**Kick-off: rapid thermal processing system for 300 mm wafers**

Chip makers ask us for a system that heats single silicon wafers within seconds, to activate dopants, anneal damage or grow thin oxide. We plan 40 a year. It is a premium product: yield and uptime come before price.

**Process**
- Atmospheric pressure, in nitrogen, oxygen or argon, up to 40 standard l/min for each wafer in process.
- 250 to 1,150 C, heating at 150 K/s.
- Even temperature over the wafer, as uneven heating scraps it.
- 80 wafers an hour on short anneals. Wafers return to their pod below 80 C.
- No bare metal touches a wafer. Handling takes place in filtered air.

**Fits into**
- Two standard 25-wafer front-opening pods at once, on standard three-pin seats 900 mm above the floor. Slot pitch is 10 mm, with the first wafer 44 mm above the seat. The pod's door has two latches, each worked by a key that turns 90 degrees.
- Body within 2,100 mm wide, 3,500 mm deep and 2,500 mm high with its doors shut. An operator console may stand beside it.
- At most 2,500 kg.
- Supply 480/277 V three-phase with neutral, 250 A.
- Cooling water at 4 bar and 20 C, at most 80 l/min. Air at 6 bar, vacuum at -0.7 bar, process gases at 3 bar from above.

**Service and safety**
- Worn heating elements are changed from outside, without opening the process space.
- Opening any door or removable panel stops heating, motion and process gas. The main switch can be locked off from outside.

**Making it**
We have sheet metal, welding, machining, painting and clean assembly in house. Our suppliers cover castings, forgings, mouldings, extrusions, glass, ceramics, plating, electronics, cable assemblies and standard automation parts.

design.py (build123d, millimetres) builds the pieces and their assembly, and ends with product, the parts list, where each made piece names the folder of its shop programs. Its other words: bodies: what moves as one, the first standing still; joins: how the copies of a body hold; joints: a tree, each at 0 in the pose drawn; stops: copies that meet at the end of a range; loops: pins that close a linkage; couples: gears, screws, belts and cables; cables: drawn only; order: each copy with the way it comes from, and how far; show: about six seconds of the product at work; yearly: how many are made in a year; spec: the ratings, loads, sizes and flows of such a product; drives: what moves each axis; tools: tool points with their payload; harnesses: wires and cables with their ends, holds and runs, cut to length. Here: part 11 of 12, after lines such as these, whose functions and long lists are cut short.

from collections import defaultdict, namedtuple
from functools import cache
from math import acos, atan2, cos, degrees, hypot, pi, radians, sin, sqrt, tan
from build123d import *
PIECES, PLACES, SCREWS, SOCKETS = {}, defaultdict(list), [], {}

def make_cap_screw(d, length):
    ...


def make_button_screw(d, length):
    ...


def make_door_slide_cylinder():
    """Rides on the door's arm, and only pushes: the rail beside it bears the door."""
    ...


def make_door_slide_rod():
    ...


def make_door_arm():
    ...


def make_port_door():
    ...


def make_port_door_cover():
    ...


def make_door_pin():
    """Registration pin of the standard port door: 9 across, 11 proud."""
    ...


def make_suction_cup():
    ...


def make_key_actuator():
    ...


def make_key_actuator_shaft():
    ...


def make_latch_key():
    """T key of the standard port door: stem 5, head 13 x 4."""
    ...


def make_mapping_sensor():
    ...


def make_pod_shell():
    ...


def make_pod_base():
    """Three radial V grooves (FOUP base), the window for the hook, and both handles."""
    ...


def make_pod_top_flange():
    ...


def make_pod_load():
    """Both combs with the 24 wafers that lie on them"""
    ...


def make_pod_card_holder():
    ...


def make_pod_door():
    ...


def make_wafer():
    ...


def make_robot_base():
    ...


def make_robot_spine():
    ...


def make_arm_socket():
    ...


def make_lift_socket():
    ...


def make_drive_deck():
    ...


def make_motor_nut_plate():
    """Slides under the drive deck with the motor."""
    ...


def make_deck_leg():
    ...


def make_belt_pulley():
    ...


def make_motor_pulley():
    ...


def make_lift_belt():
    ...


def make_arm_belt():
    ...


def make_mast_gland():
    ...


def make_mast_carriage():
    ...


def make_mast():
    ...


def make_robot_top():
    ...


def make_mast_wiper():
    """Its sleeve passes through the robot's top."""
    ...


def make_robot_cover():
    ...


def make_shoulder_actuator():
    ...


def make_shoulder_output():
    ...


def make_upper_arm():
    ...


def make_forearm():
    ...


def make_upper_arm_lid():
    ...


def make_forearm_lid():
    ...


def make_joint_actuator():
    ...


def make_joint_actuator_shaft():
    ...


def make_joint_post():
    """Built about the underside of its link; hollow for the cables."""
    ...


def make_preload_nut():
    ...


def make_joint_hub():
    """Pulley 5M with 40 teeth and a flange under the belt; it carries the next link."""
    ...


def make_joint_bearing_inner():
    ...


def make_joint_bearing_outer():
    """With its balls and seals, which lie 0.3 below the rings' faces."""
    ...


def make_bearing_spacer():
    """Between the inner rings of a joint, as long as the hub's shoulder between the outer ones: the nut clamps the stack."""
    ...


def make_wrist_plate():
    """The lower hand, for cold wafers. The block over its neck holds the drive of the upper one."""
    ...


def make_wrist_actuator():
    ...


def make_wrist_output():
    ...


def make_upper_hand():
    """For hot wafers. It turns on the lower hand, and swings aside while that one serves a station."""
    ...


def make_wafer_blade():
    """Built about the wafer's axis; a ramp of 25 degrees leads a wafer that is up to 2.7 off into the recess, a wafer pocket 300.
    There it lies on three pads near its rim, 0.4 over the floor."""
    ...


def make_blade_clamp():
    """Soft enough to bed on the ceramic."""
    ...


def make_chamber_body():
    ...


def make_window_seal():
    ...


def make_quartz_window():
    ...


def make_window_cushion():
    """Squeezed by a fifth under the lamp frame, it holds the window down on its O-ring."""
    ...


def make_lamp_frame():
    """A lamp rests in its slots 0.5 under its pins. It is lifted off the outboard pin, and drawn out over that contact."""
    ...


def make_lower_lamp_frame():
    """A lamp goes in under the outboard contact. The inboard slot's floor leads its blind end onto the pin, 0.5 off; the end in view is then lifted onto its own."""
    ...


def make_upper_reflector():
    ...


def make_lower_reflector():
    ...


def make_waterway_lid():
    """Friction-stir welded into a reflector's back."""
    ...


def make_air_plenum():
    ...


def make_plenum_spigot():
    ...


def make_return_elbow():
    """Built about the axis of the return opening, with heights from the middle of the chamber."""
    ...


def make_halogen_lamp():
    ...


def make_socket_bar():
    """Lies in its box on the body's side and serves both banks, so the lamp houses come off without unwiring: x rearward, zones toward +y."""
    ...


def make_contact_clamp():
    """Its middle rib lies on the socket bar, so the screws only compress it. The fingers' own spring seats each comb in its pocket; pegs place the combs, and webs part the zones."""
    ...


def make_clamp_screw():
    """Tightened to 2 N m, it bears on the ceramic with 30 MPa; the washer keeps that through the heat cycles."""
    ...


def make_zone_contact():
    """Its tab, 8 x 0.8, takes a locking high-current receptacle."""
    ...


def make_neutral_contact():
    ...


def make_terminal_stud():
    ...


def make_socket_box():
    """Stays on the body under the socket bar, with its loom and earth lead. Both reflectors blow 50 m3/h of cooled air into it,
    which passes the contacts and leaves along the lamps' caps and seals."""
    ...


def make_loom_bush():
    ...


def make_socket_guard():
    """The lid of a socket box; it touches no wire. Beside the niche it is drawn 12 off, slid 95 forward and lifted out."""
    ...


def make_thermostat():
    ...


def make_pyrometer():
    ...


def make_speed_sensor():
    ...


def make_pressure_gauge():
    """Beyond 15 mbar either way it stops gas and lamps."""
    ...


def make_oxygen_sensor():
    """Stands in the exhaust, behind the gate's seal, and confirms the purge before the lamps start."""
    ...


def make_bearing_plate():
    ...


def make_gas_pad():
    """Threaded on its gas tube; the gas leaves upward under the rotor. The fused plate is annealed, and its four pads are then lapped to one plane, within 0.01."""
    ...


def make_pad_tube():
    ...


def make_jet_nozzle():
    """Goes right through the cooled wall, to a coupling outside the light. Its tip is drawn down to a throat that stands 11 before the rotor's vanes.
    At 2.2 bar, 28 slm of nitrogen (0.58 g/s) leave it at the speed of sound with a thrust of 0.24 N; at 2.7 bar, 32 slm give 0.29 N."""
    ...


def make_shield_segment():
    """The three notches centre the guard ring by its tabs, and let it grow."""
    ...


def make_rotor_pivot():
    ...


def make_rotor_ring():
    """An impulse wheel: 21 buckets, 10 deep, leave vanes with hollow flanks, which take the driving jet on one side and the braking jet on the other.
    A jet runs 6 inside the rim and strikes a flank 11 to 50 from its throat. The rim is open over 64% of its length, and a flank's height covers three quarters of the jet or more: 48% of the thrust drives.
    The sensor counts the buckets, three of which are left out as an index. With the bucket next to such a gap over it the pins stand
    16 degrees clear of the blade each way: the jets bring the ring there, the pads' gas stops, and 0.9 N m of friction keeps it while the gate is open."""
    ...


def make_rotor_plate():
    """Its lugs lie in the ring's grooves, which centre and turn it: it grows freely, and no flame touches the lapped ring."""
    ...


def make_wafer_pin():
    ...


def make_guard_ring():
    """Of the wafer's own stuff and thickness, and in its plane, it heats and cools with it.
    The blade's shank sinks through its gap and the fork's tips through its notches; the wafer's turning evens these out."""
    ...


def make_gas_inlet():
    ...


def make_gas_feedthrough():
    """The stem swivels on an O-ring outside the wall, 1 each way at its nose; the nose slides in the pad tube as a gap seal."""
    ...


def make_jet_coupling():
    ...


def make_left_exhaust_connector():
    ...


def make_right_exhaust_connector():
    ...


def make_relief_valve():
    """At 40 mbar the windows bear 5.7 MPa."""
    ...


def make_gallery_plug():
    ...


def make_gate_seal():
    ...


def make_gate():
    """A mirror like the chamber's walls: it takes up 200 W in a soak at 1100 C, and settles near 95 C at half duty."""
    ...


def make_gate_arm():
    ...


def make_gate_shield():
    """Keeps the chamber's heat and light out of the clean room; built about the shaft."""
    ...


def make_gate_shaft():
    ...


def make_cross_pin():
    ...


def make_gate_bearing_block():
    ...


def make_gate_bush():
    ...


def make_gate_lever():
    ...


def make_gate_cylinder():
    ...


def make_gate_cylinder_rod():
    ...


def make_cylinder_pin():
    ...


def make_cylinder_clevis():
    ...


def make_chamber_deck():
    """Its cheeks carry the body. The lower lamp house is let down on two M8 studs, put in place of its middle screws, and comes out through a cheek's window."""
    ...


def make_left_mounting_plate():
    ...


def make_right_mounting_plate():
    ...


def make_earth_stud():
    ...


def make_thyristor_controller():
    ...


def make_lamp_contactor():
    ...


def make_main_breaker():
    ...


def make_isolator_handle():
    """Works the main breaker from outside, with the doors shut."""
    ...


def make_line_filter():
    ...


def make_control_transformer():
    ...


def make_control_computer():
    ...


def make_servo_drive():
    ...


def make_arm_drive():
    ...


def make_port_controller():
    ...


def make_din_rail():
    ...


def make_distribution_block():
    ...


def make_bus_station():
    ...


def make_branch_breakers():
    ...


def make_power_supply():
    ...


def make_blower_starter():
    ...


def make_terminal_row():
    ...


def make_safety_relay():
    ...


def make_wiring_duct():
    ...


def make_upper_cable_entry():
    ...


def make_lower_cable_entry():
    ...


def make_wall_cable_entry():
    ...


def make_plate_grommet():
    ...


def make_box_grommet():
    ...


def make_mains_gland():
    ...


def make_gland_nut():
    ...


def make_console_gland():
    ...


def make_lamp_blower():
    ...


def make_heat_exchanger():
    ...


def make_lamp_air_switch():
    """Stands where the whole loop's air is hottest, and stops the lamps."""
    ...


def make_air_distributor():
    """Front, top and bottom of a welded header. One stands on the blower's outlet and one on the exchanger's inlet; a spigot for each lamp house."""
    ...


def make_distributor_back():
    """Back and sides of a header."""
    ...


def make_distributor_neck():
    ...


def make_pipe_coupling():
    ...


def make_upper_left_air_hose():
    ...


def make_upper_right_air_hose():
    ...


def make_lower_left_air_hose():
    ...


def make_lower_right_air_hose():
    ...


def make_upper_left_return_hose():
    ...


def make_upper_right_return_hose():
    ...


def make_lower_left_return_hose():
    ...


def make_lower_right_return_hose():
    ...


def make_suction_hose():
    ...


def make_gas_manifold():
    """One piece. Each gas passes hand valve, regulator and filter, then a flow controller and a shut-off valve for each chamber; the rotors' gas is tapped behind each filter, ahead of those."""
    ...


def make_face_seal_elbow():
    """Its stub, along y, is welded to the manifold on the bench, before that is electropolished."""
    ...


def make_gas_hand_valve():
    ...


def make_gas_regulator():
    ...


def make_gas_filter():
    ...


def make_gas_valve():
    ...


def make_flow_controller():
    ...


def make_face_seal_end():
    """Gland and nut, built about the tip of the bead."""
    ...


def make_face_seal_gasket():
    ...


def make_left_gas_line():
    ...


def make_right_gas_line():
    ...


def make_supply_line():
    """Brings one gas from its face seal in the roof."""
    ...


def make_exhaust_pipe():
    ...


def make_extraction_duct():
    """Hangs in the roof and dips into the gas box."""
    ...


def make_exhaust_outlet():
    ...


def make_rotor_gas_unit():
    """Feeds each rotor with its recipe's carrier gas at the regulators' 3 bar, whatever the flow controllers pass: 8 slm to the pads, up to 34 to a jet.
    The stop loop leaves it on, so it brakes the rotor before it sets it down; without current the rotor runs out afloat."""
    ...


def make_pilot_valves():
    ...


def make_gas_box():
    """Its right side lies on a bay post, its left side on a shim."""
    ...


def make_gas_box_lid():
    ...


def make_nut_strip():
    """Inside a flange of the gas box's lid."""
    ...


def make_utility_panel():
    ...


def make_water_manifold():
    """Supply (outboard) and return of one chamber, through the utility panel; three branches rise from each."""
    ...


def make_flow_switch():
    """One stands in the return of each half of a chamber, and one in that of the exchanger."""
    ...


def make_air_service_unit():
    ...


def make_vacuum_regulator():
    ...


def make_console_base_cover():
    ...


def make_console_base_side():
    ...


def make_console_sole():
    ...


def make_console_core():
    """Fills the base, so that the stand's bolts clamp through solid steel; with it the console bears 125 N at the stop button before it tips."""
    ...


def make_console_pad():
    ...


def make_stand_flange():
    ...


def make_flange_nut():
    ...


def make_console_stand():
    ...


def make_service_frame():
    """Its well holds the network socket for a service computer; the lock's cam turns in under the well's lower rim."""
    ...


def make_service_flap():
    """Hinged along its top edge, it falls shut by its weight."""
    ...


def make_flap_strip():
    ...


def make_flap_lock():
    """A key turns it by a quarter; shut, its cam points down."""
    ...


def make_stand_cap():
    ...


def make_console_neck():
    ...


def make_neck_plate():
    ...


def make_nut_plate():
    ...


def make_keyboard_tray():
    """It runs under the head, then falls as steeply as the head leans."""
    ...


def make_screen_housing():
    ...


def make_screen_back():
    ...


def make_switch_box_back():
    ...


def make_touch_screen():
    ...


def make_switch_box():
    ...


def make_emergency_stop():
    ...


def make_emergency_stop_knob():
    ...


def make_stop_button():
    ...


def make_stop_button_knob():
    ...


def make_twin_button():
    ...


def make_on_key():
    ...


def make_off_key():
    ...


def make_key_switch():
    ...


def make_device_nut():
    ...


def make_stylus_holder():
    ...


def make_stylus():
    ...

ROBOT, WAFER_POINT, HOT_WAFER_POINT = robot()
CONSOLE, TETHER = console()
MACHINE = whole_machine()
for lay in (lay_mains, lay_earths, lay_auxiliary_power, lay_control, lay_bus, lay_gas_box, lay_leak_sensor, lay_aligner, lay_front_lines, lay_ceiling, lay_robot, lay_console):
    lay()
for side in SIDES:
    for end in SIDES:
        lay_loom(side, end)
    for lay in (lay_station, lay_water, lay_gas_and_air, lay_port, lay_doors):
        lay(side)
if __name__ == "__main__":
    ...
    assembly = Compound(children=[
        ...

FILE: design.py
        *[place * make_door_slide_cylinder() for place in PLACES["Door slide cylinder"]],  # Door slide cylinder
        *[place * make_door_slide_rod() for place in PLACES["Door slide rod"]],  # Door slide rod
        *[place * make_door_arm() for place in PLACES["Door arm"]],  # Door arm
        *[place * make_port_door() for place in PLACES["Port door"]],  # Port door
        *[place * make_port_door_cover() for place in PLACES["Port door cover"]],  # Port door cover
        *[place * make_door_pin() for place in PLACES["Door pin"]],  # Door pin
        *[place * make_suction_cup() for place in PLACES["Suction cup"]],  # Suction cup
        *[place * make_key_actuator() for place in PLACES["Key actuator"]],  # Key actuator
        *[place * make_key_actuator_shaft() for place in PLACES["Key actuator shaft"]],  # Key actuator shaft
        *[place * make_latch_key() for place in PLACES["Latch key"]],  # Latch key
        *[place * make_mapping_sensor() for place in PLACES["Mapping sensor"]],  # Mapping sensor
        *[place * make_pod_shell() for place in PLACES["Pod shell"]],  # Pod shell
        *[place * make_pod_base() for place in PLACES["Pod base"]],  # Pod base
        *[place * make_pod_top_flange() for place in PLACES["Pod top flange"]],  # Pod top flange
        *[place * make_pod_load() for place in PLACES["Pod load"]],  # Pod load
        *[place * make_pod_card_holder() for place in PLACES["Pod card holder"]],  # Pod card holder
        *[place * make_pod_door() for place in PLACES["Pod door"]],  # Pod door
        *[place * make_wafer() for place in PLACES["Wafer"]],  # Wafer
        *[place * make_robot_base() for place in PLACES["Robot base"]],  # Robot base
        *[place * make_robot_spine() for place in PLACES["Robot spine"]],  # Robot spine
        *[place * make_arm_socket() for place in PLACES["Arm socket"]],  # Arm socket
        *[place * make_lift_socket() for place in PLACES["Lift socket"]],  # Lift socket
        *[place * make_drive_deck() for place in PLACES["Drive deck"]],  # Drive deck
        *[place * make_motor_nut_plate() for place in PLACES["Motor nut plate"]],  # Motor nut plate
        *[place * make_deck_leg() for place in PLACES["Deck leg"]],  # Deck leg
        *[place * make_belt_pulley() for place in PLACES["Belt pulley"]],  # Belt pulley
        *[place * make_motor_pulley() for place in PLACES["Motor pulley"]],  # Motor pulley
        *[place * make_lift_belt() for place in PLACES["Lift belt"]],  # Lift belt
        *[place * make_arm_belt() for place in PLACES["Arm belt"]],  # Arm belt
        *[place * make_mast_gland() for place in PLACES["Mast gland"]],  # Mast gland
        *[place * make_mast_carriage() for place in PLACES["Mast carriage"]],  # Mast carriage
        *[place * make_mast() for place in PLACES["Mast"]],  # Mast
        *[place * make_robot_top() for place in PLACES["Robot top"]],  # Robot top
        *[place * make_mast_wiper() for place in PLACES["Mast wiper"]],  # Mast wiper
        *[place * make_robot_cover() for place in PLACES["Robot cover"]],  # Robot cover
        *[place * make_shoulder_actuator() for place in PLACES["Shoulder actuator"]],  # Shoulder actuator
        *[place * make_shoulder_output() for place in PLACES["Shoulder output"]],  # Shoulder output
        *[place * make_upper_arm() for place in PLACES["Upper arm"]],  # Upper arm
        *[place * make_forearm() for place in PLACES["Forearm"]],  # Forearm
        *[place * make_upper_arm_lid() for place in PLACES["Upper arm lid"]],  # Upper arm lid
        *[place * make_forearm_lid() for place in PLACES["Forearm lid"]],  # Forearm lid
        *[place * make_joint_actuator() for place in PLACES["Joint actuator"]],  # Joint actuator
        *[place * make_joint_actuator_shaft() for place in PLACES["Joint actuator shaft"]],  # Joint actuator shaft
        *[place * make_joint_post() for place in PLACES["Joint post"]],  # Joint post
        *[place * make_preload_nut() for place in PLACES["Preload nut"]],  # Preload nut
        *[place * make_joint_hub() for place in PLACES["Joint hub"]],  # Joint hub
        *[place * make_joint_bearing_inner() for place in PLACES["Joint bearing inner"]],  # Joint bearing inner
        *[place * make_joint_bearing_outer() for place in PLACES["Joint bearing outer"]],  # Joint bearing outer
        *[place * make_bearing_spacer() for place in PLACES["Bearing spacer"]],  # Bearing spacer
        *[place * make_wrist_plate() for place in PLACES["Wrist plate"]],  # Wrist plate
        *[place * make_wrist_actuator() for place in PLACES["Wrist actuator"]],  # Wrist actuator
        *[place * make_wrist_output() for place in PLACES["Wrist output"]],  # Wrist output
        *[place * make_upper_hand() for place in PLACES["Upper hand"]],  # Upper hand
        *[place * make_wafer_blade() for place in PLACES["Wafer blade"]],  # Wafer blade
        *[place * make_blade_clamp() for place in PLACES["Blade clamp"]],  # Blade clamp
        *[place * make_chamber_body() for place in PLACES["Chamber body"]],  # Chamber body
        *[place * make_window_seal() for place in PLACES["Window seal"]],  # Window seal
        *[place * make_quartz_window() for place in PLACES["Quartz window"]],  # Quartz window
        *[place * make_window_cushion() for place in PLACES["Window cushion"]],  # Window cushion
        *[place * make_lamp_frame() for place in PLACES["Lamp frame"]],  # Lamp frame
        *[place * make_lower_lamp_frame() for place in PLACES["Lower lamp frame"]],  # Lower lamp frame
        *[place * make_upper_reflector() for place in PLACES["Upper reflector"]],  # Upper reflector
        *[place * make_lower_reflector() for place in PLACES["Lower reflector"]],  # Lower reflector
        *[place * make_waterway_lid() for place in PLACES["Waterway lid"]],  # Waterway lid
        *[place * make_air_plenum() for place in PLACES["Air plenum"]],  # Air plenum
        *[place * make_plenum_spigot() for place in PLACES["Plenum spigot"]],  # Plenum spigot
        *[place * make_return_elbow() for place in PLACES["Return elbow"]],  # Return elbow
        *[place * make_halogen_lamp() for place in PLACES["Halogen lamp"]],  # Halogen lamp
        *[place * make_socket_bar() for place in PLACES["Socket bar"]],  # Socket bar
        *[place * make_contact_clamp() for place in PLACES["Contact clamp"]],  # Contact clamp
        *[place * make_clamp_screw() for place in PLACES["Clamp screw"]],  # Clamp screw
        *[place * make_zone_contact() for place in PLACES["Zone contact"]],  # Zone contact
        *[place * make_neutral_contact() for place in PLACES["Neutral contact"]],  # Neutral contact
        *[place * make_terminal_stud() for place in PLACES["Terminal stud"]],  # Terminal stud
        *[place * make_socket_box() for place in PLACES["Socket box"]],  # Socket box
        *[place * make_loom_bush() for place in PLACES["Loom bush"]],  # Loom bush
        *[place * make_socket_guard() for place in PLACES["Socket guard"]],  # Socket guard
        *[place * make_thermostat() for place in PLACES["Thermostat"]],  # Thermostat
        *[place * make_pyrometer() for place in PLACES["Pyrometer"]],  # Pyrometer
        *[place * make_speed_sensor() for place in PLACES["Speed sensor"]],  # Speed sensor
        *[place * make_pressure_gauge() for place in PLACES["Pressure gauge"]],  # Pressure gauge
        *[place * make_oxygen_sensor() for place in PLACES["Oxygen sensor"]],  # Oxygen sensor
        *[place * make_bearing_plate() for place in PLACES["Bearing plate"]],  # Bearing plate
        *[place * make_gas_pad() for place in PLACES["Gas pad"]],  # Gas pad
        *[place * make_pad_tube() for place in PLACES["Pad tube"]],  # Pad tube
        *[place * make_jet_nozzle() for place in PLACES["Jet nozzle"]],  # Jet nozzle
        *[place * make_shield_segment() for place in PLACES["Shield segment"]],  # Shield segment
        *[place * make_rotor_pivot() for place in PLACES["Rotor pivot"]],  # Rotor pivot
        *[place * make_rotor_ring() for place in PLACES["Rotor ring"]],  # Rotor ring
        *[place * make_rotor_plate() for place in PLACES["Rotor plate"]],  # Rotor plate
        *[place * make_wafer_pin() for place in PLACES["Wafer pin"]],  # Wafer pin
        *[place * make_guard_ring() for place in PLACES["Guard ring"]],  # Guard ring
        *[place * make_gas_inlet() for place in PLACES["Gas inlet"]],  # Gas inlet
        *[place * make_gas_feedthrough() for place in PLACES["Gas feedthrough"]],  # Gas feedthrough
        *[place * make_jet_coupling() for place in PLACES["Jet coupling"]],  # Jet coupling
        *[place * make_left_exhaust_connector() for place in PLACES["Left exhaust connector"]],  # Left exhaust connector
        *[place * make_right_exhaust_connector() for place in PLACES["Right exhaust connector"]],  # Right exhaust connector
        *[place * make_relief_valve() for place in PLACES["Relief valve"]],  # Relief valve
        *[place * make_gallery_plug() for place in PLACES["Gallery plug"]],  # Gallery plug
        *[place * make_gate_seal() for place in PLACES["Gate seal"]],  # Gate seal
        *[place * make_gate() for place in PLACES["Gate"]],  # Gate
        *[place * make_gate_arm() for place in PLACES["Gate arm"]],  # Gate arm
        *[place * make_gate_shield() for place in PLACES["Gate shield"]],  # Gate shield
        *[place * make_gate_shaft() for place in PLACES["Gate shaft"]],  # Gate shaft
        *[place * make_cross_pin() for place in PLACES["Cross pin"]],  # Cross pin
        *[place * make_gate_bearing_block() for place in PLACES["Gate bearing block"]],  # Gate bearing block
        *[place * make_gate_bush() for place in PLACES["Gate bush"]],  # Gate bush
        *[place * make_gate_lever() for place in PLACES["Gate lever"]],  # Gate lever
        *[place * make_gate_cylinder() for place in PLACES["Gate cylinder"]],  # Gate cylinder
        *[place * make_gate_cylinder_rod() for place in PLACES["Gate cylinder rod"]],  # Gate cylinder rod
        *[place * make_cylinder_pin() for place in PLACES["Cylinder pin"]],  # Cylinder pin
        *[place * make_cylinder_clevis() for place in PLACES["Cylinder clevis"]],  # Cylinder clevis
        *[place * make_chamber_deck() for place in PLACES["Chamber deck"]],  # Chamber deck
        *[place * make_left_mounting_plate() for place in PLACES["Left mounting plate"]],  # Left mounting plate
        *[place * make_right_mounting_plate() for place in PLACES["Right mounting plate"]],  # Right mounting plate
        *[place * make_earth_stud() for place in PLACES["Earth stud"]],  # Earth stud
        *[place * make_thyristor_controller() for place in PLACES["Thyristor controller"]],  # Thyristor controller
        *[place * make_lamp_contactor() for place in PLACES["Lamp contactor"]],  # Lamp contactor
        *[place * make_main_breaker() for place in PLACES["Main breaker"]],  # Main breaker
        *[place * make_isolator_handle() for place in PLACES["Isolator handle"]],  # Isolator handle
        *[place * make_line_filter() for place in PLACES["Line filter"]],  # Line filter
        *[place * make_control_transformer() for place in PLACES["Control transformer"]],  # Control transformer
        *[place * make_control_computer() for place in PLACES["Control computer"]],  # Control computer
        *[place * make_servo_drive() for place in PLACES["Servo drive"]],  # Servo drive
        *[place * make_arm_drive() for place in PLACES["Arm drive"]],  # Arm drive
        *[place * make_port_controller() for place in PLACES["Port controller"]],  # Port controller
        *[place * make_din_rail() for place in PLACES["Din rail"]],  # Din rail
        *[place * make_distribution_block() for place in PLACES["Distribution block"]],  # Distribution block
        *[place * make_bus_station() for place in PLACES["Bus station"]],  # Bus station
        *[place * make_branch_breakers() for place in PLACES["Branch breakers"]],  # Branch breakers
        *[place * make_power_supply() for place in PLACES["Power supply"]],  # Power supply
        *[place * make_blower_starter() for place in PLACES["Blower starter"]],  # Blower starter
        *[place * make_terminal_row() for place in PLACES["Terminal row"]],  # Terminal row
        *[place * make_safety_relay() for place in PLACES["Safety relay"]],  # Safety relay
        *[place * make_wiring_duct() for place in PLACES["Wiring duct"]],  # Wiring duct
        *[place * make_upper_cable_entry() for place in PLACES["Upper cable entry"]],  # Upper cable entry
        *[place * make_lower_cable_entry() for place in PLACES["Lower cable entry"]],  # Lower cable entry
        *[place * make_wall_cable_entry() for place in PLACES["Wall cable entry"]],  # Wall cable entry
        *[place * make_plate_grommet() for place in PLACES["Plate grommet"]],  # Plate grommet
        *[place * make_box_grommet() for place in PLACES["Box grommet"]],  # Box grommet
        *[place * make_mains_gland() for place in PLACES["Mains gland"]],  # Mains gland
        *[place * make_gland_nut() for place in PLACES["Gland nut"]],  # Gland nut
        *[place * make_console_gland() for place in PLACES["Console gland"]],  # Console gland
        *[place * make_lamp_blower() for place in PLACES["Lamp blower"]],  # Lamp blower
        *[place * make_heat_exchanger() for place in PLACES["Heat exchanger"]],  # Heat exchanger
        *[place * make_lamp_air_switch() for place in PLACES["Lamp air switch"]],  # Lamp air switch
        *[place * make_air_distributor() for place in PLACES["Air distributor"]],  # Air distributor
        *[place * make_distributor_back() for place in PLACES["Distributor back"]],  # Distributor back
        *[place * make_distributor_neck() for place in PLACES["Distributor neck"]],  # Distributor neck
        *[place * make_pipe_coupling() for place in PLACES["Pipe coupling"]],  # Pipe coupling
        *[place * make_upper_left_air_hose() for place in PLACES["Upper left air hose"]],  # Upper left air hose
        *[place * make_upper_right_air_hose() for place in PLACES["Upper right air hose"]],  # Upper right air hose
        *[place * make_lower_left_air_hose() for place in PLACES["Lower left air hose"]],  # Lower left air hose
        *[place * make_lower_right_air_hose() for place in PLACES["Lower right air hose"]],  # Lower right air hose
        *[place * make_upper_left_return_hose() for place in PLACES["Upper left return hose"]],  # Upper left return hose
        *[place * make_upper_right_return_hose() for place in PLACES["Upper right return hose"]],  # Upper right return hose
        *[place * make_lower_left_return_hose() for place in PLACES["Lower left return hose"]],  # Lower left return hose
        *[place * make_lower_right_return_hose() for place in PLACES["Lower right return hose"]],  # Lower right return hose
        *[place * make_suction_hose() for place in PLACES["Suction hose"]],  # Suction hose
        *[place * make_gas_manifold() for place in PLACES["Gas manifold"]],  # Gas manifold
        *[place * make_face_seal_elbow() for place in PLACES["Face seal elbow"]],  # Face seal elbow
        *[place * make_gas_hand_valve() for place in PLACES["Gas hand valve"]],  # Gas hand valve
        *[place * make_gas_regulator() for place in PLACES["Gas regulator"]],  # Gas regulator
        *[place * make_gas_filter() for place in PLACES["Gas filter"]],  # Gas filter
        *[place * make_gas_valve() for place in PLACES["Gas valve"]],  # Gas valve
        *[place * make_flow_controller() for place in PLACES["Flow controller"]],  # Flow controller
        *[place * make_face_seal_end() for place in PLACES["Face seal end"]],  # Face seal end
        *[place * make_face_seal_gasket() for place in PLACES["Face seal gasket"]],  # Face seal gasket
        *[place * make_left_gas_line() for place in PLACES["Left gas line"]],  # Left gas line
        *[place * make_right_gas_line() for place in PLACES["Right gas line"]],  # Right gas line
        *[place * make_supply_line() for place in PLACES["Supply line"]],  # Supply line
        *[place * make_exhaust_pipe() for place in PLACES["Exhaust pipe"]],  # Exhaust pipe
        *[place * make_extraction_duct() for place in PLACES["Extraction duct"]],  # Extraction duct
        *[place * make_exhaust_outlet() for place in PLACES["Exhaust outlet"]],  # Exhaust outlet
        *[place * make_rotor_gas_unit() for place in PLACES["Rotor gas unit"]],  # Rotor gas unit
        *[place * make_pilot_valves() for place in PLACES["Pilot valves"]],  # Pilot valves
        *[place * make_gas_box() for place in PLACES["Gas box"]],  # Gas box
        *[place * make_gas_box_lid() for place in PLACES["Gas box lid"]],  # Gas box lid
        *[place * make_nut_strip() for place in PLACES["Nut strip"]],  # Nut strip
        *[place * make_utility_panel() for place in PLACES["Utility panel"]],  # Utility panel
        *[place * make_water_manifold() for place in PLACES["Water manifold"]],  # Water manifold
        *[place * make_flow_switch() for place in PLACES["Flow switch"]],  # Flow switch
        *[place * make_air_service_unit() for place in PLACES["Air service unit"]],  # Air service unit
        *[place * make_vacuum_regulator() for place in PLACES["Vacuum regulator"]],  # Vacuum regulator
        *[place * make_console_base_cover() for place in PLACES["Console base cover"]],  # Console base cover
        *[place * make_console_base_side() for place in PLACES["Console base side"]],  # Console base side
        *[place * make_console_sole() for place in PLACES["Console sole"]],  # Console sole
        *[place * make_console_core() for place in PLACES["Console core"]],  # Console core
        *[place * make_console_pad() for place in PLACES["Console pad"]],  # Console pad
        *[place * make_stand_flange() for place in PLACES["Stand flange"]],  # Stand flange
        *[place * make_flange_nut() for place in PLACES["Flange nut"]],  # Flange nut
        *[place * make_console_stand() for place in PLACES["Console stand"]],  # Console stand
        *[place * make_service_frame() for place in PLACES["Service frame"]],  # Service frame
        *[place * make_service_flap() for place in PLACES["Service flap"]],  # Service flap
        *[place * make_flap_strip() for place in PLACES["Flap strip"]],  # Flap strip
        *[place * make_flap_lock() for place in PLACES["Flap lock"]],  # Flap lock
        *[place * make_stand_cap() for place in PLACES["Stand cap"]],  # Stand cap
        *[place * make_console_neck() for place in PLACES["Console neck"]],  # Console neck
        *[place * make_neck_plate() for place in PLACES["Neck plate"]],  # Neck plate
        *[place * make_nut_plate() for place in PLACES["Nut plate"]],  # Nut plate
        *[place * make_keyboard_tray() for place in PLACES["Keyboard tray"]],  # Keyboard tray
        *[place * make_screen_housing() for place in PLACES["Screen housing"]],  # Screen housing
        *[place * make_screen_back() for place in PLACES["Screen back"]],  # Screen back
        *[place * make_switch_box_back() for place in PLACES["Switch box back"]],  # Switch box back
        *[place * make_touch_screen() for place in PLACES["Touch screen"]],  # Touch screen
        *[place * make_switch_box() for place in PLACES["Switch box"]],  # Switch box
        *[place * make_emergency_stop() for place in PLACES["Emergency stop"]],  # Emergency stop
        *[place * make_emergency_stop_knob() for place in PLACES["Emergency stop knob"]],  # Emergency stop knob
        *[place * make_stop_button() for place in PLACES["Stop button"]],  # Stop button
        *[place * make_stop_button_knob() for place in PLACES["Stop button knob"]],  # Stop button knob
        *[place * make_twin_button() for place in PLACES["Twin button"]],  # Twin button
        *[place * make_on_key() for place in PLACES["On key"]],  # On key
        *[place * make_off_key() for place in PLACES["Off key"]],  # Off key
        *[place * make_key_switch() for place in PLACES["Key switch"]],  # Key switch
        *[place * make_device_nut() for place in PLACES["Device nut"]],  # Device nut
        *[place * make_stylus_holder() for place in PLACES["Stylus holder"]],  # Stylus holder
        *[place * make_stylus() for place in PLACES["Stylus"]],  # Stylus
        *[place * make_button_screw(3, 6) for place in PLACES["Button screw M3x6"]],  # Button screw M3x6
        *[place * make_button_screw(3, 8) for place in PLACES["Button screw M3x8"]],  # Button screw M3x8
        *[place * make_button_screw(3, 16) for place in PLACES["Button screw M3x16"]],  # Button screw M3x16
        *[place * make_button_screw(4, 8) for place in PLACES["Button screw M4x8"]],  # Button screw M4x8
        *[place * make_button_screw(4, 10) for place in PLACES["Button screw M4x10"]],  # Button screw M4x10
        *[place * make_button_screw(4, 16) for place in PLACES["Button screw M4x16"]],  # Button screw M4x16
        *[place * make_button_screw(5, 8) for place in PLACES["Button screw M5x8"]],  # Button screw M5x8
        *[place * make_button_screw(5, 10) for place in PLACES["Button screw M5x10"]],  # Button screw M5x10
        *[place * make_button_screw(8, 35) for place in PLACES["Button screw M8x35"]],  # Button screw M8x35
        *[place * make_cap_screw(3, 12) for place in PLACES["Cap screw M3x12"]],  # Cap screw M3x12
        *[place * make_cap_screw(3, 20) for place in PLACES["Cap screw M3x20"]],  # Cap screw M3x20
        *[place * make_cap_screw(4, 10) for place in PLACES["Cap screw M4x10"]],  # Cap screw M4x10
        *[place * make_cap_screw(4, 12) for place in PLACES["Cap screw M4x12"]],  # Cap screw M4x12
        *[place * make_cap_screw(4, 16) for place in PLACES["Cap screw M4x16"]],  # Cap screw M4x16
        *[place * make_cap_screw(4, 20) for place in PLACES["Cap screw M4x20"]],  # Cap screw M4x20
        *[place * make_cap_screw(4, 30) for place in PLACES["Cap screw M4x30"]],  # Cap screw M4x30
        *[place * make_cap_screw(5, 10) for place in PLACES["Cap screw M5x10"]],  # Cap screw M5x10
        *[place * make_cap_screw(5, 12) for place in PLACES["Cap screw M5x12"]],  # Cap screw M5x12
        *[place * make_cap_screw(5, 16) for place in PLACES["Cap screw M5x16"]],  # Cap screw M5x16
        *[place * make_cap_screw(5, 20) for place in PLACES["Cap screw M5x20"]],  # Cap screw M5x20
        *[place * make_cap_screw(5, 35) for place in PLACES["Cap screw M5x35"]],  # Cap screw M5x35
        *[place * make_cap_screw(5, 50) for place in PLACES["Cap screw M5x50"]],  # Cap screw M5x50
        *[place * make_cap_screw(6, 10) for place in PLACES["Cap screw M6x10"]],  # Cap screw M6x10
        *[place * make_cap_screw(6, 12) for place in PLACES["Cap screw M6x12"]],  # Cap screw M6x12
        *[place * make_cap_screw(6, 20) for place in PLACES["Cap screw M6x20"]],  # Cap screw M6x20
        *[place * make_cap_screw(6, 45) for place in PLACES["Cap screw M6x45"]],  # Cap screw M6x45
        *[place * make_cap_screw(8, 25) for place in PLACES["Cap screw M8x25"]],  # Cap screw M8x25
        *[place * make_cap_screw(8, 70) for place in PLACES["Cap screw M8x70"]],  # Cap screw M8x70
        *[place * make_cap_screw(10, 25) for place in PLACES["Cap screw M10x25"]],  # Cap screw M10x25
    ])

WETTED = ("Chamber body", "Quartz window", "Window seal", "Bearing plate", "Gas pad", "Pad tube", "Jet nozzle", "Shield segment", "Rotor pivot", "Rotor ring",
          "Rotor plate", "Wafer pin", "Guard ring", "Gas inlet", "Gas feedthrough", "Gate", "Gate seal", "Gas manifold", "Face seal elbow", "Jet coupling", "Relief valve", "Left gas line", "Right gas line", "Exhaust pipe")

product = {
    "name": "Two-chamber rapid thermal processor for 300 mm wafers",
    "yearly": 40,
